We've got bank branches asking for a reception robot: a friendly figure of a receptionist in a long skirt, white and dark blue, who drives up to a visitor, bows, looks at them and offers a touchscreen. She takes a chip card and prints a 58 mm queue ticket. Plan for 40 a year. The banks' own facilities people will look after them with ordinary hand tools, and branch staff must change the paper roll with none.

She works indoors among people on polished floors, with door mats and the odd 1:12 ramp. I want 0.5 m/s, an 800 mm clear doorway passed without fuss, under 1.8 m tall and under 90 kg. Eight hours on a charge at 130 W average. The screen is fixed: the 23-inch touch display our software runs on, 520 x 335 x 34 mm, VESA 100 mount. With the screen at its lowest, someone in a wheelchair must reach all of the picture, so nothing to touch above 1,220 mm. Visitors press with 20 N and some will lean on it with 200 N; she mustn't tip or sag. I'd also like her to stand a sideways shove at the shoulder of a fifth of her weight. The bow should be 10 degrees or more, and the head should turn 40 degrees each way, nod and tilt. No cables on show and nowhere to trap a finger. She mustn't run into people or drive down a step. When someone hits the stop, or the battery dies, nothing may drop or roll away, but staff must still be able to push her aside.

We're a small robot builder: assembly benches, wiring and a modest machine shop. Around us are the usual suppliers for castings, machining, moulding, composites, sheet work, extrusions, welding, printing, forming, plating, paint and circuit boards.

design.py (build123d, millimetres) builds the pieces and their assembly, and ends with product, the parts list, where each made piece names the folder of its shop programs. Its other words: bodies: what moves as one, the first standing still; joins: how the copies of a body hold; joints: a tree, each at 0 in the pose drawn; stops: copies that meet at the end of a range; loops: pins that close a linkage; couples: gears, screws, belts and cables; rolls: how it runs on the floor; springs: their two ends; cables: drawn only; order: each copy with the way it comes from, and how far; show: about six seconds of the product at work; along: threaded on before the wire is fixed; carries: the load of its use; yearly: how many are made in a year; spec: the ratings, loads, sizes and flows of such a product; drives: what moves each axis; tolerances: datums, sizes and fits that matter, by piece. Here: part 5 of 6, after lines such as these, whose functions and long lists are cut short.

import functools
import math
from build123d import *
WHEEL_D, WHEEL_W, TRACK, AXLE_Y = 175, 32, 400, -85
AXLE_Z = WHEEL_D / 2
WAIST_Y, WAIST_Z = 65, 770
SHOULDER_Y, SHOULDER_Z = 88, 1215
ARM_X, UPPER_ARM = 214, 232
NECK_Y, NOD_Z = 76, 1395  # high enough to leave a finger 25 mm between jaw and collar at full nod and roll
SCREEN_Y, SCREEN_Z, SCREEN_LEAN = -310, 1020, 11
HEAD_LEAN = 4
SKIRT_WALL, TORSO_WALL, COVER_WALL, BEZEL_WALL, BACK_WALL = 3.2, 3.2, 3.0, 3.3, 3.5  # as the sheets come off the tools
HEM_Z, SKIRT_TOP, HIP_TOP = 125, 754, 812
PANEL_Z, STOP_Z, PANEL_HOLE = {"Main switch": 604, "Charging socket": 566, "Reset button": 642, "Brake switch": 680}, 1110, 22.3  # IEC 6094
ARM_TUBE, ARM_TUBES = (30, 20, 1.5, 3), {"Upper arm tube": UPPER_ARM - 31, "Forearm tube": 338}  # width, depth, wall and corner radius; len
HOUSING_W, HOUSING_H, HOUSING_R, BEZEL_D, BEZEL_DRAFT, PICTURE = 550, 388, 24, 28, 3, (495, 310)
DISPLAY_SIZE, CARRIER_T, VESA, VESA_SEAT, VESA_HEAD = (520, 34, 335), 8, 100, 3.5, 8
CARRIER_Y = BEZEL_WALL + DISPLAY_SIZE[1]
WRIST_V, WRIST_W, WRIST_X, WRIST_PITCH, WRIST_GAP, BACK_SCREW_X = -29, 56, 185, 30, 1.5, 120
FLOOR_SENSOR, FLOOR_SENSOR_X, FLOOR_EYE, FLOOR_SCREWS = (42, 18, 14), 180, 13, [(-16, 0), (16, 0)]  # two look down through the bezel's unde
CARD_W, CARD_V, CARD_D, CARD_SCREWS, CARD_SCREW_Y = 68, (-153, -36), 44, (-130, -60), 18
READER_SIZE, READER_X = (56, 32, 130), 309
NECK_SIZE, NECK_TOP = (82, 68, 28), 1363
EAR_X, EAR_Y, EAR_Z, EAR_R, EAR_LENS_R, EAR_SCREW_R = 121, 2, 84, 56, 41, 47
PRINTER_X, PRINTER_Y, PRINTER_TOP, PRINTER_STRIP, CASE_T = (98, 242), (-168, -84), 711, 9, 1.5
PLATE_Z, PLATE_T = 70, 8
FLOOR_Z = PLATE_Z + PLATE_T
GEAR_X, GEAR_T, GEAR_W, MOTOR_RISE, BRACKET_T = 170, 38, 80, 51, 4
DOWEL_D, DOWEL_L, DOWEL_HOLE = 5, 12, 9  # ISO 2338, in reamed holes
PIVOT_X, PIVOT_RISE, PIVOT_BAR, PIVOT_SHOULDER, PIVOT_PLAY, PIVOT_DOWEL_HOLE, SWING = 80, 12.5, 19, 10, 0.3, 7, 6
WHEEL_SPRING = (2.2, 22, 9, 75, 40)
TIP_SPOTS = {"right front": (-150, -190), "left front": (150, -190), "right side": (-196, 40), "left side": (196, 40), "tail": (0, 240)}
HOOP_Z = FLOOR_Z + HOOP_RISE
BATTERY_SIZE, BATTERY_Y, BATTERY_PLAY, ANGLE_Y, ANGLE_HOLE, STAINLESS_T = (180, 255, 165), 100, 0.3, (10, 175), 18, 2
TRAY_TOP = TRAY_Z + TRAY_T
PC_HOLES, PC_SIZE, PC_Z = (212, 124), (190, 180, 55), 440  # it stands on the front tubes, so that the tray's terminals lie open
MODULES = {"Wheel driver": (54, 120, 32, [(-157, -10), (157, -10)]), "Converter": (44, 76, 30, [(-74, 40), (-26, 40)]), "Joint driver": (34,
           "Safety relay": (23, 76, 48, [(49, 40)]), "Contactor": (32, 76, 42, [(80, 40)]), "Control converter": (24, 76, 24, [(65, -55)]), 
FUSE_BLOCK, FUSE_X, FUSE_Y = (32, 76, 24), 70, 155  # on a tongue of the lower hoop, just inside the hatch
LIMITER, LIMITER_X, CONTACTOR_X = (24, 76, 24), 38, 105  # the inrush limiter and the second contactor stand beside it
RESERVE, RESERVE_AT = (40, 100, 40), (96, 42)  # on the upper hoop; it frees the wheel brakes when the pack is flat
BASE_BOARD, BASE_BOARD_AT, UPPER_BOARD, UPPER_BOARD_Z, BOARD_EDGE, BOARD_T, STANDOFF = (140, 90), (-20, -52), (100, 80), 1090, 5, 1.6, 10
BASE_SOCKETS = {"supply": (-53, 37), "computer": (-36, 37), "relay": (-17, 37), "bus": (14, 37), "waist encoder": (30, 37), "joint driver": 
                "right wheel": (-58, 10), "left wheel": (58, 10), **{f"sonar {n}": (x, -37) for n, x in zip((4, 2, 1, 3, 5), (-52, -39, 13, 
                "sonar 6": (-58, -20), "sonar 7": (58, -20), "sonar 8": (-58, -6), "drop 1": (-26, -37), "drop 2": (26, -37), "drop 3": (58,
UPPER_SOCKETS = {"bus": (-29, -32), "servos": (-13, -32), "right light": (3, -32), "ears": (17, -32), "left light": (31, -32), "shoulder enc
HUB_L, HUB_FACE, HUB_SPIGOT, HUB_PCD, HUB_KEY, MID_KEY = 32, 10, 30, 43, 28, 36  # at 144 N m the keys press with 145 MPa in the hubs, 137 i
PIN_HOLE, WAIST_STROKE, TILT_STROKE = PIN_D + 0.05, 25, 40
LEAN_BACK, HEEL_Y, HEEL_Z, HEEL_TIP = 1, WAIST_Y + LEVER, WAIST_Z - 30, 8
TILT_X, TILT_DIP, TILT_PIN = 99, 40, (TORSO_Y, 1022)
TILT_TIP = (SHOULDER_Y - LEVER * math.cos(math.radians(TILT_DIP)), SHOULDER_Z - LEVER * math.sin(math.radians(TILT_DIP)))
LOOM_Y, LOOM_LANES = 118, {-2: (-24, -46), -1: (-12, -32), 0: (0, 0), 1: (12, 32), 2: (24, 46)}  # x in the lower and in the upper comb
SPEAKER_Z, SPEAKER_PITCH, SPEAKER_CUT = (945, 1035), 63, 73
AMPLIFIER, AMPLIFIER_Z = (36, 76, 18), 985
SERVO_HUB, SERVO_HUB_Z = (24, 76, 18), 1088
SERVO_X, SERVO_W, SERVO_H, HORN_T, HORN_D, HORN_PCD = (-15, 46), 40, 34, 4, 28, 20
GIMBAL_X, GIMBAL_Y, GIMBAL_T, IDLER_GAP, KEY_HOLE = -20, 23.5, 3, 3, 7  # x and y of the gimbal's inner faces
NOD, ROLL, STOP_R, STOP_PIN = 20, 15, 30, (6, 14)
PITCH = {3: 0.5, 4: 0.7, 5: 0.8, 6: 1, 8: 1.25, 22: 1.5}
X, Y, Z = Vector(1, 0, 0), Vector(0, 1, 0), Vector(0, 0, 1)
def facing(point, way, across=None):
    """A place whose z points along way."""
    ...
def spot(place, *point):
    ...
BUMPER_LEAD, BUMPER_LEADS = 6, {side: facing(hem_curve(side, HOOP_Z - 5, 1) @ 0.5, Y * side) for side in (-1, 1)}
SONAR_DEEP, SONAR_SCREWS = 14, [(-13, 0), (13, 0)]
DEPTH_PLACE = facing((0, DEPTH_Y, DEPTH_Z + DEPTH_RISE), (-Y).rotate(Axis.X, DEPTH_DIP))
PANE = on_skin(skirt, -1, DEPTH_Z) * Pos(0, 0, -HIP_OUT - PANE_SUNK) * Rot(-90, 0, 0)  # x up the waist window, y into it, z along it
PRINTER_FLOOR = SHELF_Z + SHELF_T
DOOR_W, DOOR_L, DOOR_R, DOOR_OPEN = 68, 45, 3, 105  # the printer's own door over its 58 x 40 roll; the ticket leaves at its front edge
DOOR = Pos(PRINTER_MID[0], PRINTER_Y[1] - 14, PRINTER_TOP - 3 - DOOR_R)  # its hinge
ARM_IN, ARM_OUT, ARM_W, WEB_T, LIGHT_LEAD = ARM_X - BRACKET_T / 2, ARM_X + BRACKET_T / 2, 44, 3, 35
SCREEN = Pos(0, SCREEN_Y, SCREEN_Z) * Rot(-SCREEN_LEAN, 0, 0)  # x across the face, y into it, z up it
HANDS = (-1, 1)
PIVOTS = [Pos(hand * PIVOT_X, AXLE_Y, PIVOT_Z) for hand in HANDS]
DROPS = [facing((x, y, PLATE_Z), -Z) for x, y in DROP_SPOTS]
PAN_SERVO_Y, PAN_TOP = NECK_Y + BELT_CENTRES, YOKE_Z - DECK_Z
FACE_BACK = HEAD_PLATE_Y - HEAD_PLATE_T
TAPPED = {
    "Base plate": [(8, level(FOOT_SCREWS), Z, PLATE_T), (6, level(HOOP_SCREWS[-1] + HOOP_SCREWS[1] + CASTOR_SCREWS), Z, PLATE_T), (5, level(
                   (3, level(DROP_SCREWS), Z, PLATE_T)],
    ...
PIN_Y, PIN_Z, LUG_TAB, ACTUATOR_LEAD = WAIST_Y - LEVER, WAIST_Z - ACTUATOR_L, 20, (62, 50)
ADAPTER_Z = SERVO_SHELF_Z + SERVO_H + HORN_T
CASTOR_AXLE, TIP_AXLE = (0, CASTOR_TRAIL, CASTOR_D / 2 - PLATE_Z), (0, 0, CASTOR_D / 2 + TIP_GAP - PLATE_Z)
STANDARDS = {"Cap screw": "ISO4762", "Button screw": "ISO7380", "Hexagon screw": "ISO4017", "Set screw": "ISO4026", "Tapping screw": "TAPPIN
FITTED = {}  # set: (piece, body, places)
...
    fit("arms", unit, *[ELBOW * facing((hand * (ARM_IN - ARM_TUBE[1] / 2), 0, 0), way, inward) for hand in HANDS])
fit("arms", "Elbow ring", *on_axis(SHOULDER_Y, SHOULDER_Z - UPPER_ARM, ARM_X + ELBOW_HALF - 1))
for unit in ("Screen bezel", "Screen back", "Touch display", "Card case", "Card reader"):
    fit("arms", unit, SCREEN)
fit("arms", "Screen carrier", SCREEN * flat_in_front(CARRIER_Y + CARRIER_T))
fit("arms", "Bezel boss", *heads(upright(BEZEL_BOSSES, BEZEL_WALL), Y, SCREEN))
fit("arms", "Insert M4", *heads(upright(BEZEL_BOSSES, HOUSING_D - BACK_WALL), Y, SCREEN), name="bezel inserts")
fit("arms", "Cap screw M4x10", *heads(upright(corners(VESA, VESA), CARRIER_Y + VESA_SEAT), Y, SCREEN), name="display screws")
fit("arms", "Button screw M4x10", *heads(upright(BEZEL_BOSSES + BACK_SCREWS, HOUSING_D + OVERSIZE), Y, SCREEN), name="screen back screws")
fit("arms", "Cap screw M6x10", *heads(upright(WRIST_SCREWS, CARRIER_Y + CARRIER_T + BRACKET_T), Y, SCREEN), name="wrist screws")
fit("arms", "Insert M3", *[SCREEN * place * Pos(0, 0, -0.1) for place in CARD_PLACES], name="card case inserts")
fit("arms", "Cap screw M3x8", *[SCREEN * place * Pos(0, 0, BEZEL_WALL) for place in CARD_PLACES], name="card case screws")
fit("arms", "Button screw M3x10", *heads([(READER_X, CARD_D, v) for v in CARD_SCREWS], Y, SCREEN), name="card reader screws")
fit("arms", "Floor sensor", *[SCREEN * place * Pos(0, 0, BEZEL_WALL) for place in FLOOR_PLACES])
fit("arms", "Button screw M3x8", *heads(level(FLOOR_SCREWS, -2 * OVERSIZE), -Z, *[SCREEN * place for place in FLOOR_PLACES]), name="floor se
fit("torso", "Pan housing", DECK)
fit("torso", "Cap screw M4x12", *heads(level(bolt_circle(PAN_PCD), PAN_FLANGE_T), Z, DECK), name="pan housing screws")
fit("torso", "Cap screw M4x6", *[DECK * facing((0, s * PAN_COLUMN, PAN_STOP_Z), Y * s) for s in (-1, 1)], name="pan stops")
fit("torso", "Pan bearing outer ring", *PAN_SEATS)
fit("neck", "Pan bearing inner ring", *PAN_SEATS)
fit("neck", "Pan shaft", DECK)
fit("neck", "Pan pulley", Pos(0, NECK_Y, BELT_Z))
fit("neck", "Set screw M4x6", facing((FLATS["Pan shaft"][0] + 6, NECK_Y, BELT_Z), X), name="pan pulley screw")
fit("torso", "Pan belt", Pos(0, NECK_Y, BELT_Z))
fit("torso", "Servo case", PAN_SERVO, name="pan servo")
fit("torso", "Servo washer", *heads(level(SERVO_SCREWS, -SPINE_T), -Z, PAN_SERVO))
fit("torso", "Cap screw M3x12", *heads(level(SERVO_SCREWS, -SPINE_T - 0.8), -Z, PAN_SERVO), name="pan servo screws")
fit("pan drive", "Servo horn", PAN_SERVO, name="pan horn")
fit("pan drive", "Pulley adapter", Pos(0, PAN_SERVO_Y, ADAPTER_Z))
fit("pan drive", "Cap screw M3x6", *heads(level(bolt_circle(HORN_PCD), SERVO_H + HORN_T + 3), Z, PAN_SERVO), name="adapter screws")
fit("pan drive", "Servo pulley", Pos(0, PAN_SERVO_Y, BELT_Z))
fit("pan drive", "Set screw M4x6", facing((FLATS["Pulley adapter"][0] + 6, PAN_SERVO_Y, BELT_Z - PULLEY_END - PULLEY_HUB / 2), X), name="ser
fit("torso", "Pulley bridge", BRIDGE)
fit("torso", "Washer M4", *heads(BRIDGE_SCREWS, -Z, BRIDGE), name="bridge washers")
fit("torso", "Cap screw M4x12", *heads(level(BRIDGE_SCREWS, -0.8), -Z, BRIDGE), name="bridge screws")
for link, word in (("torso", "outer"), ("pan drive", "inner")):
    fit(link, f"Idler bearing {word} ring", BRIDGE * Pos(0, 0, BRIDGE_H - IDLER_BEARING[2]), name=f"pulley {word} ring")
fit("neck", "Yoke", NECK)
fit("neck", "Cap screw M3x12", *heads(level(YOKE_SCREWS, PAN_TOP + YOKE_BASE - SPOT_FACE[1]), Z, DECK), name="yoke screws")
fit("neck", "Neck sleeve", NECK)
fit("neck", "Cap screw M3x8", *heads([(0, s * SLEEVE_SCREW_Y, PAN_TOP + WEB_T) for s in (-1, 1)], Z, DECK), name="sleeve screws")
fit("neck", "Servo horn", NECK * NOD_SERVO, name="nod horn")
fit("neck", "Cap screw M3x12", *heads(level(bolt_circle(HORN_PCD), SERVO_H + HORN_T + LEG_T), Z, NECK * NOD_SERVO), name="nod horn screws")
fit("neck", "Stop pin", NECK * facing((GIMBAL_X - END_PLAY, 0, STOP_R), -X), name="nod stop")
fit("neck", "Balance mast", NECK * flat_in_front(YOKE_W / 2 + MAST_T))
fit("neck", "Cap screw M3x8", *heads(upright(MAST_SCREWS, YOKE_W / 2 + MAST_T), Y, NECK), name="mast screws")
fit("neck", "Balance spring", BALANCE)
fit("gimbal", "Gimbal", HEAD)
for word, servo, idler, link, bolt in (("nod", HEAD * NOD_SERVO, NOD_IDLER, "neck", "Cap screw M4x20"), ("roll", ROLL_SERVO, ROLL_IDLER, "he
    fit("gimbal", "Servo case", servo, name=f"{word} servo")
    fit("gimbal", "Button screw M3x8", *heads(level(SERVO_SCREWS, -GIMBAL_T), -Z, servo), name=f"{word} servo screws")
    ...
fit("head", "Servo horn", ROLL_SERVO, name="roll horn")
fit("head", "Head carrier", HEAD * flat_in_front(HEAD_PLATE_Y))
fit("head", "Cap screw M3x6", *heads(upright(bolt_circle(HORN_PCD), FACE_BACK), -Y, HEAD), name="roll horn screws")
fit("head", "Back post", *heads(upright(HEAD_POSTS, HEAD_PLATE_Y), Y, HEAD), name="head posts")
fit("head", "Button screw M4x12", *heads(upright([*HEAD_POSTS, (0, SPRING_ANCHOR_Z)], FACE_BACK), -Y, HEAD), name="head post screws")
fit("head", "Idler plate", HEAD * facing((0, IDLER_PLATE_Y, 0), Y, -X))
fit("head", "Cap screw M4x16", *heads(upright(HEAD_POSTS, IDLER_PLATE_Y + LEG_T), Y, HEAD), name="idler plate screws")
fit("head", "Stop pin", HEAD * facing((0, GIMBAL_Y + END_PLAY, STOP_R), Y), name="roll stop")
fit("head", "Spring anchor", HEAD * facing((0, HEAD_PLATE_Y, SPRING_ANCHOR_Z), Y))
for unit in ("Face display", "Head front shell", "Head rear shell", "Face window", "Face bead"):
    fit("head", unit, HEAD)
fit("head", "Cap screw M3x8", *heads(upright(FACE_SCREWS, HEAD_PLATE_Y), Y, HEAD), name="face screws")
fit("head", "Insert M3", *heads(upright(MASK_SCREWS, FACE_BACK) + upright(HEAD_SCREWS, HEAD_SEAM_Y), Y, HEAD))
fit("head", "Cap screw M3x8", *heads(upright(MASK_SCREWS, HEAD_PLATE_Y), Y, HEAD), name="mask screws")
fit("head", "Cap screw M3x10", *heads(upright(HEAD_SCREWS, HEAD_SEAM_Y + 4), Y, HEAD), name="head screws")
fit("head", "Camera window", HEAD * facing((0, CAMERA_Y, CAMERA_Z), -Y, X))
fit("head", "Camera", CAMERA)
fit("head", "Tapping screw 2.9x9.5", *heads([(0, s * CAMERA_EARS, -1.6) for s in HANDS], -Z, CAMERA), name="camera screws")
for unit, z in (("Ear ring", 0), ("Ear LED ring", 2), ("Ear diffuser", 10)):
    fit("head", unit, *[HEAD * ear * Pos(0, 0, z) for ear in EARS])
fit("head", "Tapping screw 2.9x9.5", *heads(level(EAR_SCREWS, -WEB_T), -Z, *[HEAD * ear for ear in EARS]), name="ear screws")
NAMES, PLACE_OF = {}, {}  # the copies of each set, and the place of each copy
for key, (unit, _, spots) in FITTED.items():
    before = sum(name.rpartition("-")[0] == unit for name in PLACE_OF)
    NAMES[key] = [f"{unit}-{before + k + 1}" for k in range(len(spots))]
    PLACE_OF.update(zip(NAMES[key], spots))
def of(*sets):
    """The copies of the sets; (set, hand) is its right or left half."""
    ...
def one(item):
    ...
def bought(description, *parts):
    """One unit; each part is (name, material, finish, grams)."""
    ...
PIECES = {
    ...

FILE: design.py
    **bought("infrared cliff sensor 5 V 15 mA, switching at 100 mm", ("Drop sensor", "ABS", "black plastic", 5)),
    **bought("time-of-flight area sensor, 8 x 8 zones over 60 x 60 degrees, 3.5 m, 15 Hz, RS-485, 12 V 0.5 W", ("Floor sensor", "ABS", "black plastic", 14)),
    **bought("depth camera USB 5 V 2.5 W", ("Depth sensor", "ABS", "black plastic", 170)),
    **bought("camera module 2 megapixel with two microphones, USB 5 V 1 W", ("Camera", "FR4", "black plastic", 8)),
    **bought("thermal ticket printer 58 mm with drop-in paper door, 12 V 2 A", ("Ticket printer", "ABS", "white plastic", 880), ("Printer door", "ABS", "black plastic", 19),
             ("Feed button", "ABS", "#101f58 plastic", 0.4)),
    **bought("open-frame touch display 23 inch 16:10, 12 V 30 W, VESA 100", ("Touch display", "glass and steel", "#101a38 plastic", 4300)),
    **bought("LCD display 10.4 inch with USB video board, 12 V 6 W", ("Face display", "glass and steel", "#2a2c3a plastic", 380)),
    **bought("chip card reader USB 5 V 0.5 W", ("Card reader", "ABS", "black plastic", 140)),
    **bought("safety contact edge 25 x 15, EPDM, self-adhesive, 900 long", ("Front bumper", "rubber", "black rubber", 260)),
    **bought("safety contact edge 25 x 15, EPDM, self-adhesive, 910 long", ("Rear bumper", "rubber", "black rubber", 260)),
    **bought("half-round trim strip 8 x 3, TPE, self-adhesive, 890 long", ("Front hem trim", "TPE", "#101f58 plastic", 18)),
    **bought("half-round trim strip 8 x 3, TPE, self-adhesive, 880 long", ("Rear hem trim", "TPE", "#101f58 plastic", 18)),
    **bought("emergency stop button 22 mm, 40 mm head, twist release, 2 NC, one-piece body", ("Stop button", "PA6", "red plastic", 55)),
    **bought("latching push switch 22 mm, 36 V 15 A", ("Main switch", "stainless steel", "stainless steel", 50)),
    **bought("momentary push button 22 mm, 1 NO, 36 V 3 A", ("Reset button", "stainless steel", "#2e6fd0 plastic", 45)),
    **bought("panel key switch 22 mm, 2 positions, maintained, 2 NO + 1 NC, 36 V 3 A, one-piece body", ("Brake switch", "stainless steel", "stainless steel", 55)),
    **bought("charging socket 22 mm, two poles, 30 V 15 A, with an isolated break contact (1 NC) that the plug opens", ("Charging socket", "PA6", "black plastic", 25)),
    **bought("push-in cable grommet for a 20 mm hole in a 6 mm panel", ("Tray grommet", "rubber", "black rubber", 2)),
    **bought("push-in cable grommet for a 20 mm hole in a 5 mm panel", ("Hoop grommet", "rubber", "black rubber", 2)),
    **bought("push-in cable grommet for an 8 mm hole in a 4 mm panel", ("Arm grommet", "rubber", "black rubber", 0.4)),
    **bought("panel nut M22 x 1.5", ("Panel nut", "PA6", "grey plastic", 3)),
    **bought(f"electric linear actuator 24 V 3 A, 750 N, 21 mm/s, stroke {WAIST_STROKE}, self-locking to 2500 N, 1000 N at stall, with end switches and a splined nut that only pushes",
             ("Actuator case", "aluminium and steel", "aluminium", 650), ("Actuator rod", "stainless steel", "chrome", 180)),
    **bought(f"electric linear actuator 24 V 3 A, 750 N, 21 mm/s, stroke {TILT_STROKE}, self-locking to 2500 N, 1000 N at stall, with end switches",
             ("Tilt actuator case", "aluminium and steel", "aluminium", 680), ("Tilt actuator rod", "stainless steel", "chrome", 205)),
    **bought("magnetic encoder ring and reader 41, bore 25, absolute 18 bit, 5 V", ("Encoder ring", "steel", "blackened steel", 90), ("Encoder reader", "zinc", "zinc", 25)),
    **bought("bus servo 12 V, gearbox 200:1, 3 N m rated, 6 N m at 4 A stall, 12-bit absolute encoder", ("Servo case", "PA6 and steel", "black plastic", 125),
             ("Servo horn", "aluminium", "aluminium", 10)),
    **bought("flanged timing pulley HTD 3M x 9, 48 teeth, bore 25", ("Pan pulley", "aluminium", "aluminium", 36)),
    **bought("flanged timing pulley HTD 3M x 9, 24 teeth, bore 8", ("Servo pulley", "aluminium", "aluminium", 14)),
    **bought("timing belt round-tooth 3 mm, 9 wide, endless, 225 long, 75 teeth", ("Pan belt", "rubber", "black rubber", 4)),
    **bought("LED ring 95 mm, violet, 12 V 1 W, self-adhesive", ("Shoulder LED ring", "FR4", "#b79cf5 plastic", 7)),
    **bought("LED ring 66 mm, 12 V 0.5 W, self-adhesive", ("Ear LED ring", "FR4", "white plastic", 6)),
    **bought(f"round-ended parallel key 6 x 6 x {HUB_KEY} to DIN 6885", ("Hub key", "steel C45", "steel", 7.5)),
    **bought(f"round-ended parallel key 8 x 7 x {MID_KEY} to DIN 6885", ("Drive key", "steel C45", "steel", 15)),
    **bought("large washer ISO7093 M3, 9 x 0.8", ("Servo washer", "steel", "zinc steel", 0.4)),
    **bought("large washer ISO7093 M6, 18 x 1.6", ("Wheel washer", "steel", "zinc steel", 3)),
    **bought("thick hardened washer DIN 6340 M8, 23 x 4", ("Shaft washer", "hardened steel", "blackened steel", 11)),
    **bought("shoulder screw 8 x 25, M6, ISO 7379, 12.9", ("Clevis bolt", "alloy steel 12.9", "blackened steel", 17)),
    **bought("shoulder screw 8 x 10, M6, ISO 7379, 12.9", ("Pivot bolt", "alloy steel 12.9", "blackened steel", 11)),
    **bought("wing screw DIN316 M6 x 12", ("Wing screw", "steel", "blackened steel", 12)),
    **bought("brass hexagon spacer M3, 10 long, with a stud of 6", ("Board standoff", "brass", "brass", 2)),
    **bought("male-female hexagon standoff M6 x 30 + 8, 10 across flats, steel", ("Hoop standoff", "steel", "zinc steel", 19)),
    **{name: {"bought": standard} for name, standard in {
        "Joint bearing outer ring": "BEARING 6005", "Joint bearing inner ring": "BEARING 6005", "Pan bearing outer ring": "BEARING 6805", "Pan bearing inner ring": "BEARING 6805",
        "Idler bearing outer ring": "BEARING 698", "Idler bearing inner ring": "BEARING 698", "Nut M5": "ISO4032 M5", "Lock nut M6": "ISO7040 M6",
        "Washer M4": "ISO7089 M4", "Dowel": f"ISO2338 {DOWEL_D}x{DOWEL_L}", "Stop pin": f"ISO2338 {STOP_PIN[0]}x{STOP_PIN[1]}", "Insert M3": "INSERT M3x6", "Insert M4": "INSERT M4x6"}.items()},
    **{name: {"bought": f"{STANDARDS[kind]} {size}"} for name, _, _ in FITTED.values() for kind, _, size in [name.rpartition(" ")] if kind in STANDARDS},
}
# Screws and nuts in metal that turn or shake (wheels, gearheads, pivots, castors, shaft ends, hubs, housings, wrists, horns, idlers, set screws) take a medium thread locker.
PIECES["Pan belt"]["flexible"] = True
for unit, rows in TAPPED.items():
    if "bought" in PIECES[unit]:
        PIECES[unit]["threads"] = [{"male": False, "d": d, "pitch": PITCH[d], "from": Vector(p), "to": Vector(p) + way * depth} for d, mouths, way, depth in rows for p in mouths]
for unit, d, length in (("Clevis bolt", 6, 11), ("Pivot bolt", 6, 11), ("Wing screw", 6, 12), ("Board standoff", 3, 6), ("Hoop standoff", 6, PLATE_T),
                        *((name, 22, 13) for name in ("Stop button", *PANEL_Z))):
    PIECES[unit].setdefault("threads", []).append({"male": True, "d": d, "pitch": PITCH[d], "from": [0, 0, 0], "to": [0, 0, -length]})

BODIES = {}
for key, (_, link, _) in FITTED.items():
    BODIES.setdefault(link, []).extend(NAMES[key])


def joined(how, first, *others):
    """Each copy of the others to the one copy of the first, or pair by pair."""
    hosts, guests = of(first), of(*others)
    return [[guest, hosts[k % len(hosts)], how] for k, guest in enumerate(guests)]


TUBES = of("Front frame tube", "Rear frame tube")
FRONT_LUGS, REAR_LUGS = ("Right front lug", "Left front lug"), ("Right side lug", "Rear lug", "Left side lug")
JOINS = [
    *[join for plate in ("Frame foot", "Lower hoop", "Upper hoop", "Top plate") for join in joined("weld", plate, *TUBES)], *joined("weld", "Upper hoop", "Actuator lug"),  # MIG
    *[join for tube in of("Front frame tube") for join in joined("weld", tube, "Computer strap")],
    *[join for tube in ARM_TUBES for join in joined("weld", tube, "Right arm bracket", "Left arm bracket")], *joined("weld", *ARM_TUBES),  # TIG, in stitches on both sides
    *joined("glue", "Front skirt", *FRONT_LUGS, "Front top lug", "front holders", "front skirt tabs", "Front hem trim"),  # gap-filling methacrylate
    *joined("glue", "Rear skirt", *REAR_LUGS, "Rear top lug", "rear holders", "rear skirt tabs", "Rear hem trim", "Lower hatch ledge", "Upper hatch ledge"),
    *joined("glue", "Lower cover", "Front bumper", "Front bumper hoop"), *joined("glue", "Rear lower cover", "Rear bumper", "Rear bumper hoop"),
    *joined("glue", "Collar", "Neckline bead"), *joined("glue", "Front waist cover", "Waist window"), *joined("glue", "Screen bezel", "Bezel boss"),
    *joined("glue", "Head front shell", "Face window", "Face bead", "Camera window"), *joined("glue", "Ear ring", "Ear LED ring", "Ear diffuser"),
    *joined("glue", "Shoulder light ring", "Shoulder LED ring"), *joined("glue", "Elbow ring", "Right forearm outer cover", "Left forearm outer cover"),
    *joined("glue", "Front torso shell", *SOCKETS["front"], "front torso tabs"), *joined("glue", "Rear torso shell", *SOCKETS["rear"], "rear torso tabs"),
    *joined("glue", "Battery bar", "Foam pad"),
    *joined("snap", "Shoulder light ring", "Shoulder cap"), *joined("snap", "Electronics tray", "Tray grommet"), *joined("snap", "Upper hoop", "Hoop grommet"),
    *[join for word in ("Right", "Left") for join in joined("clamp", f"{word} arm bracket", f"{word} upper arm front cover", f"{word} upper arm rear cover")],
    # the inserts are knurled and set with heat
    *joined("press", "Lower hatch ledge", ("hatch inserts", -1)), *joined("press", "Upper hatch ledge", ("hatch inserts", 1)),
    *joined("press", "Bezel boss", "bezel inserts"), *joined("press", "Head front shell", "Insert M3"), *joined("press", "Card case", "card case inserts"),
    *joined("press", "Rear top lug", "top lug inserts"),
    # each dowel is pressed into one of its two pieces
    *joined("press", "Base plate", "base dowels"), *joined("press", "Yoke", "nod stop"), *joined("press", "Idler plate", "roll stop"),
    *[join for host, pins in (("Waist cheek", "cheek dowels"), ("waist hubs", "waist hub dowels"), ("shoulder hubs", "shoulder hub dowels"))
      for hand in HANDS for join in joined("press", (host, hand), (pins, hand))],
    *[join for word in ("right", "left") for join in joined("press", f"{word} Motor bracket", f"{word} bushes")],
    # outer rings are pressed in; inner rings slide on, with a medium retaining compound that a puller frees
    *[join for word in JOINT_FRAMES for join in joined("press", f"{word} housings", f"{word} outer rings") + joined("glue", f"{word.title()} shaft", f"{word} inner rings")],
    *joined("press", "Pan housing", "Pan bearing outer ring"), *joined("glue", "Pan shaft", "Pan bearing inner ring"),
    *joined("press", "Yoke", "nod outer ring"), *joined("press", "Idler plate", "roll outer ring"),
    *joined("press", "Pulley bridge", "pulley outer ring"), *joined("glue", "Pulley adapter", "pulley inner ring"),
]


# ---------------------------------------------------------------- order of assembly
def start(*sets):
    return [{"put": of(*sets)}]


def put(way, travel, *sets):
    return [{"put": of(*sets), "from": Vector(way).normalized(), "travel": travel}]


def lead_in(path, *sets):
    return [{"put": of(*sets), "path": path}]


def axis_of(place):
    return Plane(place).z_dir


def drive(*sets, travel=35, sense=1):
    """Each copy goes in along its own z; those that point the same way share a step."""
    ways = {}
    for name in of(*sets):
        ways.setdefault(tuple(round(v, 5) + 0 for v in axis_of(PLACE_OF[name]) * sense), []).append(name)
    return [{"put": names, "from": way, "travel": travel} for way, names in ways.items()]


def aside(name, *stages):
    return [{"group": name, "steps": sum(stages, [])}]


def wheel_unit(hand):
    word, out = left_right(hand), X * hand
    return (aside(f"{word} drive", start(*[f"{word} {unit}" for unit in (*GEAR_MOTOR, "Wheel axle")]), put(out, 180, f"{word} Motor bracket"), drive(f"{word} gearhead screws"),
                  drive(f"{word} bushes"), put(-Z, 40, ("Pivot block", hand)), drive(("Pivot bolt", hand)), put(out, 40, f"{word} Wheel centre", f"{word} Tyre"),
                  drive(f"{word} Wheel washer"), drive(f"{word} Cap screw M6x16"))
            + put(Z, 100, f"@{word} drive") + put(-Z, 20, ("Castor plate", hand), f"{word} fork", f"{word} castor wheel"))


def waist_cheek(hand):
    out = X * hand
    reader = put(-X, 20, "waist reader") + drive("waist reader screws") if hand > 0 else []
    return aside(f"{left_right(hand)} cheek", start(("Waist cheek", hand)), put(out, 20, ("waist housings", hand)), put(out, 20, ("waist outer rings", hand), ("waist inner rings", hand)),
                 drive(("waist housing screws", hand)), drive(("waist nuts", hand)), drive(("cheek dowels", hand)), reader)


def side_plate(hand):
    out = X * hand
    return (start(("Side plate", hand)) + put(out, 20, ("shoulder housings", hand)) + put(out, 20, ("shoulder outer rings", hand), ("shoulder inner rings", hand))
            + drive(("shoulder housing screws", hand)) + drive(("shoulder nuts", hand)))


def arm(hand):
    word, out = left_right(hand), X * hand
    return (aside(f"{word} arm", start(f"{word.title()} arm bracket"), *[put(-out, 30, (tube, hand)) for tube in ARM_TUBES],
                  drive(("Arm grommet", hand), travel=10), put(-out, 30, ("shoulder hubs", hand)), drive(("shoulder hub dowels", hand)),
                  drive(("shoulder hub screws", hand)), put(-out, 30, ("Shoulder back", hand)), put(out, 50, ("Shoulder light ring", hand)), drive(("ball screws", hand)),
                  put(out, 20, ("Shoulder LED ring", hand)))
            + put(out, 60, f"@{word} arm") + drive(("shoulder washers", hand)) + drive(("shoulder end screws", hand)) + put(out, 30, ("Shoulder cap", hand)))


def arm_covers(hand):
    word, out = left_right(hand).title(), X * hand
    return (put(out, 50, f"{word} forearm outer cover") + lead_in([-out * (ARM_TUBE[1] + 3), Y * 420], f"{word} forearm inner cover") + drive(("forearm screws", hand), travel=70) + drive(("Elbow ring", hand))
            + lead_in([-Y * 8, Vector(0, -32, 4.5), out * 110], f"{word} upper arm front cover") + put(Y, 50, f"{word} upper arm rear cover") + drive(("upper arm screws", hand), travel=45))


def torso_half(word):
    right, left = SOCKETS[word]
    return start(f"{word.title()} torso shell") + put(-X, 60, right) + put(X, 60, left) + drive(f"{word} torso tabs", travel=10, sense=-1)


def sonars(word):
    return drive(f"{word} holders", travel=20, sense=-1) + drive(f"{word} sonars", travel=20, sense=-1) + drive(f"{word} sonar screws", travel=15)


def idler(word):
    way = axis_of(PLACE_OF[one(f"{word} pin")])
    return (aside(f"{word} idler", start(f"{word} pin"), put(way, 10, f"{word} inner ring", f"{word} outer ring")) + put(way, 20, f"@{word} idler")
            + drive(f"{word} washer") + drive(f"{word} pin screw"))


INTO_SCREEN, UP_SCREEN, INTO_HEAD = Plane(SCREEN).y_dir, axis_of(SCREEN), Plane(HEAD).y_dir
ORDER = sum([
    # chassis
    start("Base plate"), drive("base dowels", "Hoop standoff", travel=15), drive("Drop sensor", travel=15), drive("drop screws", travel=15),

    wheel_unit(-1), wheel_unit(1), *[put(-Z, 20, f"{word} fork", f"{word} castor wheel") for word in TIP_SPOTS], drive("pivot screws", "castor screws", travel=20),
    drive("Wheel spring"), drive("Spring post", travel=60), drive("spring post screws", travel=55),
    put(Z, 20, "Battery angle", "Battery post"), drive("angle screws", "battery post screws", travel=15), put(Z, 180, "Battery"),
    aside("battery bar", start("Battery bar"), put(-Z, 10, "Foam pad")), put(Z, 20, "@battery bar"), drive("bar screws"),
    aside("frame", start("Upper hoop"), put(Z, 10, "Actuator lug"), *[put((0.1 * hand, -1, 0), 30, ("Front frame tube", hand)) + put((hand, 1.5, 0), 30, ("Rear frame tube", hand)) for hand in HANDS],
          put(-Z, 200, "Lower hoop"), put(Z, 10, "Top plate"), put(-Z, 10, "Frame foot"), drive("Computer strap")),
    put(Z, 200, "@frame"), drive("frame screws"), drive("Hoop grommet", travel=10),
    aside("electronics", start("Electronics tray"), drive("Tray grommet", travel=10), put(Z, 20, *MODULES), drive("module screws"), drive("base standoffs"), put(Z, 20, "Base controller"),
          drive("base board screws")),
    lead_in([Z * 8, X * 400], "@electronics"), drive("tray screws"), put(Z, 20, "Fuse block", "second contactor", "Inrush limiter"), lead_in([Z * 55, Y * 250], "fuse screws"),
    lead_in([Z * 8, X * 160], "Reserve battery"), lead_in([Z * 20, X * 160], "reserve screws"),
    drive("Computer"), drive("computer screws"),
    # waist
    waist_cheek(-1), waist_cheek(1),
    aside("waist", start("Waist shaft"), put(Z, 10, "waist drive key"), put(-X, 100, "waist lever"), drive("waist lever screw"), put(X, 80, "waist ring"), drive("waist ring screw"),
          put(-X, 70, "@right cheek"), put(X, 70, "@left cheek"), put(Z, 10, "waist hub keys"), drive("waist hubs"), drive("waist hub dowels"), drive("waist washers"), drive("waist end screws")),
    put(Z, 130, "Actuator case", "Actuator rod"), drive("actuator bolt", travel=45), drive("actuator nut"),
    put(Z, 40, "@waist"), drive("cheek screws"), drive("actuator rod bolt", travel=45), drive("actuator rod nut"), put(Z, 20, "Lower comb"), drive("lower comb screws"),
    *[aside(f"{left_right(hand)} heel stop", start(("heel stops", hand)), put(-Z, 20, ("heel stop nuts", hand))) + put(Z, 20, f"@{left_right(hand)} heel stop") for hand in HANDS],
    # torso frame
    aside("pan unit", start("Neck deck"), put(Z, 20, "Pan housing"), drive("pan housing screws"), put(-Z, 15, ("Pan bearing outer ring", -1), ("Pan bearing inner ring", -1)),
          put(Z, 15, ("Pan bearing outer ring", 1), ("Pan bearing inner ring", 1)), put(Z, 115, "Pan shaft"), put(-Z, 25, "Pan pulley"), drive("pan pulley screw")),
    aside("pan servo", start("pan servo", "pan horn"), put(Z, 10, "Pulley adapter"), drive("adapter screws"), put(Z, 30, "Servo pulley"), drive("servo pulley screw")),
    aside("spine", start("Spine plate"), put(-Y, 40, "Speaker"), drive("speaker screws"), drive("front Waist post", "front Chest post", "rear Waist post", "rear Back post"),
          drive("front post screws", "rear post screws"), put(Y, 20, "Upper comb"), drive("upper comb screws", travel=60), drive("Servo hub"), drive("servo hub screws")),
    aside("right side", side_plate(-1)),
    aside("left side", side_plate(1), put(-X, 20, "shoulder reader"), drive("shoulder reader screws"), drive("torso standoffs", "Amplifier"), drive("Upper controller"),
          drive("torso board screws", "amplifier screws")),
    put(-X, 40, "@right side"), drive(("waist hub screws", -1)), put(X, 20, "@spine"), put(X, 180, "Shoulder shaft"), put(-X, 160, "Lever spacer"), put(TILT_KEY, 10, "shoulder drive key"),
    put(-X, 150, "shoulder lever"), drive("shoulder lever screw"), put(X, 200, "shoulder ring"), drive("shoulder ring screw"),
    put(X, 200, "@left side"), drive(("waist hub screws", 1)), put(Y, 60, "Servo shelf"), put(Z, 40, "@pan unit"), drive("cross screws"), put(Y, 60, "@pan servo"),
    [{"put": of("Pan belt"), "in_place": "threaded"}],  # endless: it is looped over the pulleys with the servo slid forward, which is then drawn back and screwed tight
    drive("Servo washer", travel=15), drive("pan servo screws", travel=15),
    aside("pulley bridge", start("Pulley bridge"), put(-Z, 15, "pulley outer ring", "pulley inner ring")), put(Z, 20, "@pulley bridge"), drive("bridge washers"), drive("bridge screws"),
    aside("tilt drive", start("Tilt actuator case", "Tilt actuator rod"), put(-Z, 30, "Tilt lug"), drive("tilt actuator bolt", travel=45), drive("tilt actuator nut")),
    lead_in([-axis_of(TILT_ACTUATOR) * 30, -X * 60], "@tilt drive"), drive("tilt actuator rod bolt", travel=45), drive("tilt actuator rod nut", travel=15),
    put(-Y, 80, "Tilt block"), drive("anchor screws", travel=55), *[lead_in([X * 12, Y * side * 70], ("anchor nuts", side)) for side in (-1, 1)],
    put(-X, 110, "Short spacer"), put(X, 160, "Long spacer"), put(TILT_KEY, 10, "shoulder hub keys"),
    # lower covers and skirt
    aside("front apron", start("Lower cover"), put(Z, 25, "Front bumper hoop"), put(-Y, 260, "Front bumper")), lead_in([Z, -Y * 290], "@front apron"), drive("front hoop screws"),
    aside("rear hoop", start("Rear bumper hoop"), drive("Cover post"), drive("cover post screws")),
    aside("rear apron", start("Rear lower cover"), put(Z, 25, "@rear hoop"), put(Y, 330, "Rear bumper")), put(Y, 330, "@rear apron"), drive("rear hoop screws"),
    aside("front skirt", start("Front skirt"), put(Y, 30, *FRONT_LUGS, "Front top lug"), sonars("front"), drive("front skirt tabs", travel=10, sense=-1), put(-Y, 260, "Front hem trim")),
    lead_in([Z * (HEM_Z - HOOP_Z), -Y * 280], "@front skirt"), drive("front top screws"), put(-Y, 160, "Printer shelf"), drive("shelf screws", travel=170),
    aside("printer", start("Ticket printer", "Printer door", "Feed button"), put(-Y, 90, "Printer case"), put(Z, 110, "Printer lid"), drive("printer screws")),
    lead_in([Z * 1.6, -Y * 100], "@printer"), drive("Wing screw", travel=15),
    aside("rear skirt", start("Rear skirt"), sonars("rear"), put(-Y, 80, "Rear lug", "Rear top lug", "Lower hatch ledge", "Upper hatch ledge"), put(X, 30, "Right side lug"), put(-X, 30, "Left side lug"),
          drive("hatch inserts", "top lug inserts"), drive("rear skirt tabs", travel=10, sense=-1), put(Y, 330, "Rear hem trim"), drive(*PANEL_Z, travel=50), drive("skirt nuts", travel=50)),
    put(Y, 340, "@rear skirt"), drive("rear top screws", travel=90), drive("rear lug screw", travel=280), put(Y, 30, "Hatch"), drive("hatch screws"),
    # torso and waist covers
    aside("back", torso_half("rear"), drive("Stop button", travel=50), drive("stop nut", travel=50)), aside("chest", torso_half("front")),
    put(Y, 110, "@back"), put(-Y, 130, "@chest"), drive("front shell screws", "rear shell screws"),
    aside("hips", start("Front waist cover"), put(-Plane(PANE).y_dir, 20, "Waist window"), put(Y, 30, "Depth sensor"), drive("depth screws", travel=15)),
    lead_in([Z * 60, -Y * 220], "@hips"), lead_in([Z * 60, Y * 130], "Rear waist cover"), drive("waist cover screws", travel=130), drive("rear waist cover screws"),
    put(Z, 95, "Collar"), drive("collar screws"), put(Z, 95, "Neckline bead"), drive("pan stops", travel=15),
    # arms and screen
    arm(-1), arm(1),
    aside("card case", start("Card case"), drive("card case inserts")),
    aside("screen", start("Screen bezel"), put(X, 20, "@card case"), drive("card case screws"), put(UP_SCREEN, 120, "Card reader"), drive("card reader screws"), drive("Bezel boss"),
          drive("bezel inserts"), drive("Floor sensor", "floor sensor screws", travel=15), put(INTO_SCREEN, 50, "Touch display"), put(INTO_SCREEN, 20, "Screen carrier"),
          drive("display screws"), put(INTO_SCREEN, 30, "Screen back"), drive("screen back screws")),
    put(-INTO_SCREEN, 30, "@screen"), drive("wrist screws"), arm_covers(-1), arm_covers(1),
    # neck and head
    put(Z, 90, "Neck sleeve"), drive("sleeve screws"), put(Z, 20, "Yoke"), drive("yoke screws"),
    aside("gimbal", start("Gimbal"), drive("roll servo", "roll horn"), drive("roll servo screws", travel=15), put(X, 45, "nod servo", "nod horn"),
          drive("nod servo screws")),
    put(Z, 40, "@gimbal"), drive("nod horn screws"), idler("nod"), drive("nod stop", travel=15),
    aside("head carrier", start("Head carrier"), drive("head posts", "Spring anchor"), drive("head post screws")),
    put(-INTO_HEAD, 100, "@head carrier"), drive("roll horn screws"), drive("Idler plate"), drive("idler plate screws"), idler("roll"), drive("roll stop", travel=15),
    put(Y, 50, "Balance mast"), drive("mast screws"), put(Y, 30, "Balance spring"),
    put(-INTO_HEAD, 20, "Face display"), drive("face screws"),
    aside("face", start("Head front shell"), drive("Insert M3"), put(-INTO_HEAD, 20, "Face window", "Face bead", "Camera window"), put(INTO_HEAD, 20, "Camera"), drive("camera screws")),
    put(-INTO_HEAD, 50, "@face"), drive("mask screws"),
    aside("skull", start("Head rear shell"), drive("Ear ring"), drive("ear screws"), drive("Ear LED ring"), drive("Ear diffuser")),
    put(INTO_HEAD, 130, "@skull"), drive("head screws", travel=110),
], [])


# ---------------------------------------------------------------- cables, all
def cable(d, colour, *way):
    """Straight runs with round corners; way lists bodies, each followed by the corners that are tied to it."""
    points = []
    for item in way:
        if isinstance(item, str):
            link = item
        else:
            points.append((link, Vector(item)))
    runs = [(b - a).normalized() for (_, a), (_, b) in zip(points, points[1:])]
    through = [[*points[0], runs[0]]]
    for (link, p), before, after in zip(points[1:], runs, runs[1:]):
        reach = CABLE_BEND * d * math.tan(math.radians(before.get_angle(after) / 2)) + 0.5
        through += [[link, p - before * reach, before], [link, p + after * reach, after]]
    return {"d": d, "finish": f"{colour} rubber", "through": [*through, [*points[-1], runs[-1]]]}


def twin(apart, *way):
    """Two single wires side by side."""
    return [cable(1.3, colour, *[item if isinstance(item, str) else Vector(item) + Vector(apart) * s for item in way]) for colour, s in (("red", -0.5), ("black", 0.5))]


def stub(place, x, y, z, rise):
    """A lead's end, and its first corner."""
    return [spot(place, x, y, z), spot(place, x, y, z + rise)]


def terminal(unit, end, across=0, rise=16, copy=0):
    _, length, h, spots = MODULES[unit]
    return stub(Pos(*spots[copy], TRAY_TOP), across, end * (length / 2 - 17), h, rise)


def hoop_terminal(place, size, end, across, rise):
    return stub(place, across, end * (size[1] / 2 - 17), size[2], rise)


fuse, limiter, second_contactor, reserve = (functools.partial(hoop_terminal, *unit) for unit in (
    (FUSE_PLACE, FUSE_BLOCK), (LIMITER_PLACE, LIMITER), (CONTACTOR_PLACE, MODULES["Contactor"]), (RESERVE_PLACE, RESERVE)))


def base_plug(name, rise=22):
    return stub(BASE_BOARD_PLACE, *BASE_SOCKETS[name], BOARD_T, rise)


def upper_plug(name, rise=20):
    return stub(UPPER_BOARD_PLACE, *UPPER_SOCKETS[name], BOARD_T, rise)


def port(side, x, rise=21):
    """In the computer's lower (-1) or upper (1) edge."""
    return stub(PC_PLACE * facing((x, side * PC_SIZE[1] / 2, 22), Y * side), 0, 0, 0, rise)


def pack(across, rise):
    return stub(Pos(FUSE_X, BATTERY_Y, FLOOR_Z), across, BATTERY_SIZE[1] / 2 + 14, BATTERY_SIZE[2] - 20, rise)


def servo_hub(hand, up, rise):
    return stub(SERVO_HUB_PLACE, up, hand * (17 - SERVO_HUB[1] / 2), SERVO_HUB[2], rise)


def to(ends):
    return ends[::-1]


def inside(place, *points):
    return [spot(place, *p) for p in points]


def loom(lane, row):
    """From comb to comb behind the waist axis, in a loop with slack for the full bow."""
    (x, spread), y = LOOM_LANES[lane], LOOM_Y + 7 * row
    return [(x, y, 735), ((x + spread) / 2, y + 45, 766), "torso", (spread, y + 4, 832)]


def computer_loom(lane, row):
    """From the top of the computer back under the upper hoop, and up into the loom."""
    (first, corner), rest = port(1, LOOM_LANES[lane][0]), loom(lane, row)
    return [first, corner, (*rest[0][:2], corner.Z), *rest]


def through_neck(hand, row):
    """Over the spine, up the hollow pan shaft, and out behind the gimbal."""
    x, y, top = 4 * hand, NECK_Y + 4 * row, NECK_TOP + (9 if row < 0 else 4)
    return [(x, y + 20, 1168 + row), (x, y - 10, 1206 + 2 * row), (x, y, 1234), "neck", (x, y, top), (hand * (26 - 6 * row), 122, top)]


def through_arm(inward):
    """Along the shoulder shaft, and down the left arm beside its tube, so far inward of the bracket, to the wrist."""
    beside = ARM_TUBE[0] / 2 + 3.3
    x, y, top, z = ARM_IN - inward, SHOULDER_Y - beside, SHOULDER_Z + 10 - inward, SHOULDER_Z - UPPER_ARM + beside
    return [(106 + 2 * inward, y, top), "arms", (x - 8, y, top), (x - 8, y, SHOULDER_Z - 30), (x, y, SHOULDER_Z - 55), (x, y, z), (x, -205, z),
            spot(SCREEN, x, CARRIER_Y + 22, WRIST_LEADS)]


def to_display(row, inward):
    y = SHOULDER_Y + 10 + 4 * row
    return [(40 - 7 * row, y, 1149), (104, y, 1149), (104 + 2 * inward, SHOULDER_Y - 19, 1182), *through_arm(inward), spot(SCREEN, ARM_IN - inward, CARRIER_Y, WRIST_LEADS)]


def to_floor_sensor(x):
    """Down between display and screen back, to the sensor's rear face."""
    v = BEZEL_WALL + FLOOR_SENSOR[2] / 2 - HOUSING_H / 2
    return inside(SCREEN, (x, BEHIND_DISPLAY, v + 25), (x, BEHIND_DISPLAY, v), (x, CARD_SCREW_Y + FLOOR_SENSOR[1] / 2, v))


def to_shoulder_light(hand):
    y, z = SHOULDER_Y + LIGHT_LEAD, SHOULDER_Z
    return [(hand * 137, y - 15, z - 8), "arms", *((hand * x, *p) for x, *p in ((182, y - 15, z - 8), (198, y, z), (232, y, z), (232, y, z + 27), (ARM_OUT + WEB_T + 2.5, y, z + 27)))]


def to_sonar(n):
    return inside(PLACE_OF[f"Sonar-{n}"], (60, 4.5, -SONAR_DEEP - 4), (3, 4.5, -SONAR_DEEP - 4))


def to_drop_sensor(n, z):
    return inside(DROPS[n - 1], (0, 0, PLATE_Z - z), (0, 0, -PLATE_T - 2))


def to_wheel(hand, d, across, z, r, low):
    """From a wheel driver round the tray's front edge to the top of its motor, brake or encoder."""
    first, corner = terminal("Wheel driver", -1, hand * across, 22, hand > 0)
    end = spot(GEARS[hand > 0], MOTOR_RISE + r, 0, z)
    return cable(d, "black", "base", first, corner, (corner.X, -120, corner.Z), (corner.X, -120, low), f"{left_right(hand)} swing", (end.X, end.Y, low), end)


def behind_panel(unit, y, rise, up=0):
    return stub(PLACE_OF[one(unit)], up, y, -40, -rise)


CABLE_BEND = 3.3  # diameters
WRIST_LEADS, BEHIND_DISPLAY = WRIST_V + 34, CARRIER_Y + 3
CABLES = [
    # battery rail
    *[cable(5.5, colour, "base", *pack(pole, 97), *to(fuse(1, across, 26))) for colour, pole, across in (("red", 8, 11), ("black", -8, 1))],
    cable(4.5, "red", "base", *fuse(-1, 11, 36), *to(second_contactor(-1, 10, 18))),
    cable(4.5, "red", "base", *second_contactor(1, 10, 20), (76, 204, 332), *to(limiter(1, 0, 38))),
    cable(4.5, "red", "base", *limiter(-1, 0, 64), *to(terminal("Contactor", 1, -4, 40))),
    cable(6, "red", "base", *fuse(-1, -2, 170), (4.5, 146, 530), *to(behind_panel("Main switch", 4.5, 30))),
    cable(6, "red", "base", *behind_panel("Main switch", -4.5, 30), (-4.5, 146, 440), (-64, 135, 336), *to(terminal("Converter", 1, 12, 30))),
    cable(7, "orange", "base", *behind_panel("Charging socket", 3, 24), (3, 163, 500), *to(fuse(1, -9, 130))),
    cable(6, "red", "base", *terminal("Converter", 1, 2, 74), *to(terminal("Control converter", -1, 0, 80))),
    cable(3, "red", "base", *terminal("Control converter", 1, -6, 54), (42, 10, 354), *to(terminal("Safety relay", 1, -7.5, 30))),
    # brake release
    cable(4, "red", "base", *fuse(-1, -10, 110), (58, 156, 470), (86, 150, 570), (86, 150, 662), *to(reserve(1, -10, 30))),
    cable(4, "red", "base", *reserve(1, -16, 24), (30, 140, 656), *to(behind_panel("Brake switch", 6, 24))),
    *[cable(3, "black", "base", *terminal("Wheel driver", 1, 6 * hand, 110, hand > 0), (45 * hand, 136, 500), (16 * hand, 134, 560), (16 * hand, 134, 620),
            *to(behind_panel("Brake switch", 2 * hand, 30, 6))) for hand in HANDS],
    # drive rail
    cable(4.5, "red", "base", *terminal("Contactor", -1, 10, 52), *to(terminal("Drive fuse block", -1, -7, 70))),
    cable(4.5, "black", "base", *fuse(-1, 5, 84), *to(terminal("Drive fuse block", -1, 7, 78))),
    cable(6, "red", "base", *terminal("Drive fuse block", 1, 10.5, 30), *to(terminal("Wheel driver", 1, -12, 22, 1))),
    cable(6, "red", "base", *terminal("Drive fuse block", 1, 3.5, 62), *to(terminal("Wheel driver", 1, 12, 54))),
    cable(6, "red", "base", *terminal("Drive fuse block", 1, -3.5, 30), *to(terminal("Converter", -1, 0, 24, 1))),
    cable(6, "red", "base", *terminal("Drive fuse block", 1, -10.5, 22), *to(terminal("Joint driver", -1, 9, 22))),
    *[to_wheel(hand, *lead) for hand in HANDS for lead in ((6, 15, -70, GEAR_W / 2 - 1, 204), (3, 0, -110, 28, 222), (3, -10, -135, 22, 232))],
    cable(5, "black", "base", *terminal("Joint driver", 1, 10, 130), (*ACTUATOR_LEAD, 560), (*ACTUATOR_LEAD, 640), "actuator", (50, 23, 685), (17, 23, 685)),
    cable(5, "black", "base", *terminal("Joint driver", 1, -10, 20), (-12, 125, 319), *loom(-1, 1), (-32, 129, 900), (-36, 142, 960), (-TILT_X, 141, 1060),
          "tilt actuator", *inside(TILT_ACTUATOR, (0, 85, 70), (0, 55, 70))),
    # servo rail and bus
    cable(6, "red", "base", *terminal("Converter", 1, 2, 22, 1), (-24, 124, 328), *loom(-2, 0.8), (-46, 129, 1075), (-34, 129, 1133), (-34, 32, 1133), *to(servo_hub(-1, -6, 26))),
    cable(3, "blue", "torso", *upper_plug("servos"), (101, 24, 1077), (50, 24, 1081), *to(servo_hub(1, -7, 24))),
    cable(4, "blue", "torso", *servo_hub(-1, 5, 15), (4, 43, 1098), (4, 43, 1140), (4, 170, 1140), (4, 170, 1200), (4, PAN_SERVO_Y + SERVO_W / 2, 1200)),
    cable(4, "blue", "torso", *servo_hub(1, 0, 22), (38, 32, 1125), (4, 50, 1180), *through_neck(1, -1)[1:],
          "gimbal", *inside(HEAD, (42, 50, 30), (42, 8, 36), (GIMBAL_X + SERVO_H - 0.5, 8, 36))),
    cable(4, "blue", "torso", *servo_hub(1, 7, 16), (46, 44, 1122), (0, 64, 1170), *through_neck(0, 0)[1:],
          "gimbal", *inside(HEAD, (50, 62, 30), (50, -42, 36), (SERVO_W / 2, -42, 36))),
    # 12 V rail and the computer's ports
    cable(6, "red", "base", *terminal("Converter", -1, -14, 22), (-100, -100, 326), *to(port(-1, -88, 40))),
    cable(3, "red", "base", *terminal("Converter", -1), *to(base_plug("supply", 34))),
    cable(4, "grey", "base", *base_plug("computer", 44), *to(port(-1, -56, 28))),
    cable(4, "grey", "base", *port(1, -55), (-55, -84, 690), (-55, -84, 728), *inside(DEPTH_PLACE, (-20, 55, 6), (-12, 55, 6))),
    cable(5, "grey", "base", *port(1, 50), (55, -85, 627), (60, -25, 627), (PRINTER_X[0] + 20, -25, 627), (PRINTER_X[0] + 20, PRINTER_Y[1] - CASE_T, PRINTER_FLOOR + 32)),
    cable(5, "black", "base", *computer_loom(2, -1), (46, 115, 1090), *to_display(-1, 9.5)),
    cable(5, "grey", "base", *computer_loom(1, 1), (32, 129, 890), (32, 115, 940), (32, 115, 1090), *to_display(1, 15)),
    cable(3, "grey", "arms", *inside(SCREEN, *[(x, CARD_SCREW_Y, sum(CARD_SCREWS) / 2) for x in (DISPLAY_SIZE[0] / 2, READER_X - READER_SIZE[0] / 2)])),
    cable(4.5, "grey", "base", *computer_loom(-2, -1), (-46, 115, 1060), (-4, 92, 1105), *through_neck(-1, -1),
          "head", *inside(HEAD, (-34, 66, 122), (-30, -20, 122), (-30, -46, 110), (-30, FACE_BACK + 9, 110))),
    cable(3.5, "grey", "base", *computer_loom(-1, -1), (-32, 115, 1090), (-4, 100, 1128), *through_neck(-1, 1),
          "head", spot(HEAD, -20, 66, 110), *to(stub(CAMERA, -1, 0, -6, -20))),
    cable(4, "grey", "base", *computer_loom(0, -1), (0, 115, 885), (36, 98, 915), (44, 98, 952), (103, 98, 952), *to(stub(AMPLIFIER_PLACE, 0, -21, AMPLIFIER[2], 16))),
    *[cable(3, "white", "torso", *stub(AMPLIFIER_PLACE, up, 21, AMPLIFIER[2], 13), (94, 104, z - 4), (24.7, 105, z - 4)) for up, z in zip((-8, 8), SPEAKER_Z)],
    # base controller
    cable(3.5, "blue", "base", *base_plug("bus", 50), (0, 125, 337), *loom(0, 1), (0, 129, 900), (30, 144, 960), (98, 138, 1015), *to(upper_plug("bus"))),
    cable(3, "blue", "base", *base_plug("waist encoder", 50), (18, 111, 337), (18, 111, 600), (12, 111, 650), (12, 111, 740), (26, 92, 740), (26, WAIST_Y + 12, 740)),
    cable(3, "blue", "base", *base_plug("joint driver", 25), *to(terminal("Joint driver", -1, -3, 13))),
    cable(3, "blue", "base", *base_plug("relay", 56), (-20, 2, 343), *to(terminal("Safety relay", -1, -7.5, 20))),
    cable(3, "blue", "base", *base_plug("battery", 102), (-34, 100, 390), (-34, 200, 345), *to(pack(0, 114))),
    *[cable(3, "blue", "base", *base_plug(f"{left_right(hand)} wheel", 48), *to(terminal("Wheel driver", -1, -20 * hand, 28, hand > 0))) for hand in HANDS],
    *[cable(3, "green", "base", *ends, ends[1] - Vector(ends[1].X / 4, reach), *to_sonar(n)) for n, reach in zip(range(1, 6), (90, 125, 125, 105, 105)) for ends in [base_plug(f"sonar {n}")]],
    cable(3, "green", "base", *base_plug("sonar 6", 30), (-102, -48, 316), (-113, 0, 310), (-113, 0, 250), (-118, 200, 250), *to_sonar(6)),
    cable(3, "green", "base", *base_plug("sonar 7", 20), (121, -64, 308), (121, -22, 308), (113, 0, 308), (113, 0, 250), (118, 200, 250), *to_sonar(7)),
    cable(3, "green", "base", *base_plug("sonar 8", 20), (-107, 0, 308), (-107, 0, 259), (-107, 190, 259), *to_sonar(8)),
    *[cable(3, "green", "base", *ends, ends[1] - Y * 70, (150 * hand, -172, 250), (150 * hand, -172, 94), *to_drop_sensor(n, 94)) for n, hand in enumerate(HANDS, 1) for ends in [base_plug(f"drop {n}", 14)]],
    cable(3, "green", "base", *base_plug("drop 3", 20), (116, -54, 308), (115, -24, 308), (107, 0, 308), (107, 0, 259), (107, 180, 259), (16, 240, 255), (16, 240, 94), *to_drop_sensor(3, 94)),
    # stop circuit
    cable(3, "yellow", "base", *terminal("Safety relay", -1, 7.5, 12), *to(terminal("Contactor", -1, -1, 18))),
    cable(3, "yellow", "base", *terminal("Contactor", 1, 9, 24), *to(second_contactor(1, -6, 30))),
    *twin((1.4, 0, 0), "base", *terminal("Safety relay", -1, 0, 90), (40, 132, 500), (7, 131, 550), (4, 132, 630), *to(behind_panel("Reset button", 0, 16))),
    cable(3, "yellow", "base", *terminal("Safety relay", -1, 3.8, 74), (100, -4, 398), *to(terminal("Wheel driver", 1, 20, 90, 1))),
    cable(3, "yellow", "base", *terminal("Wheel driver", 1, -3, 96, 1), *to(terminal("Wheel driver", 1, 3, 96))),
    cable(3, "yellow", "base", *terminal("Wheel driver", 1, -20, 42), (-140, 48, 350), (-40, 44, 350), *to(terminal("Joint driver", 1, 0, 50))),
    cable(4, "yellow", "base", *terminal("Safety relay", 1, -3.5, 15), (24, 125, 338), *loom(2, 1), (46, 129, 1085), (24, 124, STOP_Z), *to(behind_panel("Stop button", 0, 18))),
    cable(3, "yellow", "base", *terminal("Safety relay", 1, 7, 24), (50, 150, 348), (-4, 163, 480), *to(behind_panel("Charging socket", -4, 24, -3))),
    cable(3, "yellow", "base", *behind_panel("Charging socket", -5, 14, 4), (-22, 160, 610), *to(behind_panel("Brake switch", -6, 16, -2))),
    cable(3, "yellow", "base", *terminal("Safety relay", 1, 2.5, 15), (48, 135, 320), (48, 215, 312), (40, 250, 250), (40, 250, HOOP_Z - 5), *to(stub(BUMPER_LEADS[1], 0, 0, 0, -18))),
    cable(3, "yellow", "base", *terminal("Safety relay", -1, -3.8, 18), (50, -100, 341), (45, -175, 290), *to(stub(BUMPER_LEADS[-1], 0, 0, 0, -58))),
    # upper controller
    cable(3, "blue", "torso", *upper_plug("shoulder encoder"), (100, 61, 1150), (57, 61, 1150), (57, 61, 1186), (57, SHOULDER_Y - 12, 1186)),
    cable(3, "green", "torso", *upper_plug("floor sensors", 30), (114, 66, 1146), *through_arm(5),
          *inside(SCREEN, *upright([(ARM_IN - 5, WRIST_LEADS), (ARM_OUT + 20, WRIST_LEADS), (ARM_OUT + 20, -80)], BEHIND_DISPLAY)), *to_floor_sensor(FLOOR_SENSOR_X + 6)),
    cable(3, "green", "arms", *to(to_floor_sensor(FLOOR_SENSOR_X - 6)), *to_floor_sensor(6 - FLOOR_SENSOR_X)),
    *twin((0, 1.4, 1.4), "torso", *upper_plug("left light"), (130, 112, 1150), *to_shoulder_light(1)),
    *twin((0, 1.4, 1.4), "torso", *upper_plug("right light", 26), (100, 140, 1075), (-70, 140, 1075), (-104, 148, 1085), (-134, 106, 1150), *to_shoulder_light(-1)),
    *twin((0, 1.4, 1.4), "torso", *upper_plug("ears"), (95, 136, 1108), (85, 137, 1132), (12, 137, 1132), (10, 100, 1148), *through_neck(1, 1),
          "head", *inside(HEAD, (20, 58, 60), (90, EAR_Y, EAR_Z), (EAR_X + 4, EAR_Y, EAR_Z), (EAR_X + 4, EAR_Y, EAR_Z + 27))),
    *twin((0, 1.4, 0), "head", *inside(HEAD, *[(hand * (EAR_X + 4), EAR_Y, EAR_Z - down) for hand in HANDS for down in (26, 6)[::-hand]])),
]


def hinge(name, on, moves, at, axis, **more):
    return {"name": name, "type": "hinge", "on": on, "moves": moves, "at": at, "axis": axis, **more}


product = {
    "name": "Bank lobby reception robot",
    "yearly": 40,
    "pieces": PIECES,
    "bodies": BODIES,
    "joins": JOINS,
    # Both dowels of a hub carry torque: their holes are drilled and reamed through hub and plate, screwed together, and the two stay a numbered pair.
    "tolerances": {"together": [["Hub", plate] for plate in ("Side plate", "Right arm bracket", "Left arm bracket")]},
    "joints": [
        *[hinge(f"{left_right(hand)} swing", "base", f"{left_right(hand)} swing", place.position, Y * hand, range=[0, SWING], holds_by="load") for hand, place in zip(HANDS, PIVOTS)],
        *[hinge(f"{left_right(hand)} wheel", f"{left_right(hand)} swing", f"{left_right(hand)} wheel", (hand * TRACK / 2, AXLE_Y, AXLE_Z), X) for hand in HANDS],
        *[hinge(f"{word} castor", "base", f"{word} castor", spot(place, *TIP_AXLE), X) for word, place in TIP_PLACES.items()],
        *[hinge(f"{left_right(hand)} castor", "base", f"{left_right(hand)} castor", place.position, Z) for hand, place in zip(HANDS, CASTOR_PLACES)],
        *[hinge(f"{left_right(hand)} castor wheel", f"{left_right(hand)} castor", f"{left_right(hand)} castor wheel", spot(place, *CASTOR_AXLE), X) for hand, place in zip(HANDS, CASTOR_PLACES)],
        hinge("waist bow", "base", "torso", (0, WAIST_Y, WAIST_Z), X, range=[-LEAN_BACK, 15]),
        hinge("actuator swing", "base", "actuator", (0, PIN_Y, PIN_Z), X),
        {"name": "actuator stroke", "type": "slide", "on": "actuator", "moves": "actuator rod", "at": (0, PIN_Y, PIN_Z), "axis": Z, "range": [2 - WAIST_STROKE, 2]},
        hinge("screen tilt", "torso", "arms", (0, SHOULDER_Y, SHOULDER_Z), -X, range=[10 - SCREEN_LEAN, 35 - SCREEN_LEAN]),
        hinge("tilt actuator swing", "torso", "tilt actuator", TILT_ACTUATOR.position, X),
        {"name": "tilt actuator stroke", "type": "slide", "on": "tilt actuator", "moves": "tilt actuator rod", "at": TILT_ACTUATOR.position, "axis": axis_of(TILT_ACTUATOR),
         "range": [-3, TILT_STROKE - 3]},
        hinge("neck pan", "torso", "neck", DECK.position, Z, range=[-45, 45]),
        hinge("pan drive", "torso", "pan drive", (0, PAN_SERVO_Y, ADAPTER_Z), Z),
        hinge("neck nod", "neck", "gimbal", NECK.position, X, range=[HEAD_LEAN - NOD, HEAD_LEAN + NOD]),
        hinge("neck roll", "gimbal", "head", NECK.position, INTO_HEAD, range=[-ROLL, ROLL]),
        hinge("printer door", "base", "printer door", DOOR.position, -X, range=[0, DOOR_OPEN], holds_by="hand"),
    ],
    "stops": [
        *[{"joint": f"{left_right(hand)} swing", "at": at, "between": [one(f"{left_right(hand)} Motor bracket"), one(stop)]}
          for hand in HANDS for at, stop in ((0, ("Spring post", hand)), (SWING, "Base plate"))],
        {"joint": "waist bow", "at": -LEAN_BACK, "between": [one("Side plate"), one("heel stops")]},
        *[{"joint": f"neck {word}", "at": middle + s * swing, "between": of("Gimbal", f"{word} stop")} for word, middle, swing in (("nod", HEAD_LEAN, NOD), ("roll", 0, ROLL)) for s in (-1, 1)],
    ],
    "springs": [
        *[{"copy": name, "from": [f"{left_right(hand)} swing", PLACE_OF[name].position], "to": ["base", spot(PLACE_OF[name], 0, 0, WHEEL_SPRING[4])]}
          for hand in HANDS for name in of(("Wheel spring", hand))],
        {"copy": one("Balance spring"), "from": ["neck", BALANCE.position], "to": ["head", spot(BALANCE, 0, 0, BALANCE_SPRING[4])]},
    ],
    "loops": [{"between": ["actuator rod", "torso"], "at": (0, PIN_Y, WAIST_Z), "axis": X}, {"between": ["tilt actuator rod", "arms"], "at": (-TILT_X, *TILT_TIP), "axis": X}],
    "couples": [{"follows": "pan drive", "drive": "neck pan", "between": of("Servo pulley", "Pan pulley"), "belt": one("Pan belt")}],

    "rolls": {"along": -Y, "wheels": [[f"{word} {wheel}", one(f"{word} {tyre}")] for word in ("right", "left") for wheel, tyre in (("wheel", "Tyre"), ("castor wheel", "castor wheel"))]},
    "drives": [
        *[{"joint": f"{left_right(hand)} wheel", "by": of(f"{left_right(hand)} Wheel gearhead", f"{left_right(hand)} Wheel axle"), "rated": 8, "peak": 16, "speed": 360, "brake": True} for hand in HANDS],  # 0.191 N m x 50 x 0.85
        # The actuator only pushes the body up, and lets it down by its weight, 24 to 51 N m: what is caught under the screen bears 102 N at most, and can lift it by hand.
        {"joint": "waist bow", "by": of("Actuator case", "Actuator rod"), "rated": 58, "peak": 70, "speed": 15},  # 750 N on the 80 mm lever; at rest its screw holds 2500 N
        # 750 N, 75 to 80 mm from the axis; at rest its screw holds 190 N m, against 144 from a visitor who leans on the offered screen
        {"joint": "screen tilt", "by": of("Tilt actuator case", "Tilt actuator rod"), "rated": 55, "peak": 75, "speed": 15},
        {"joint": "neck pan", "by": of("pan servo", "pan horn"), "rated": 1.8, "peak": 3.6, "speed": 60},  # the servo's current is limited to what the belt carries
        # the balanced head asks little of nod and roll: the upper controller limits both to 1.2 N m, which is 13 N at the chin
        {"joint": "neck nod", "by": of("nod horn", "nod servo"), "rated": 3, "peak": 6, "speed": 45},
        {"joint": "neck roll", "by": of("roll servo", "roll horn"), "rated": 3, "peak": 6, "speed": 45},
    ],
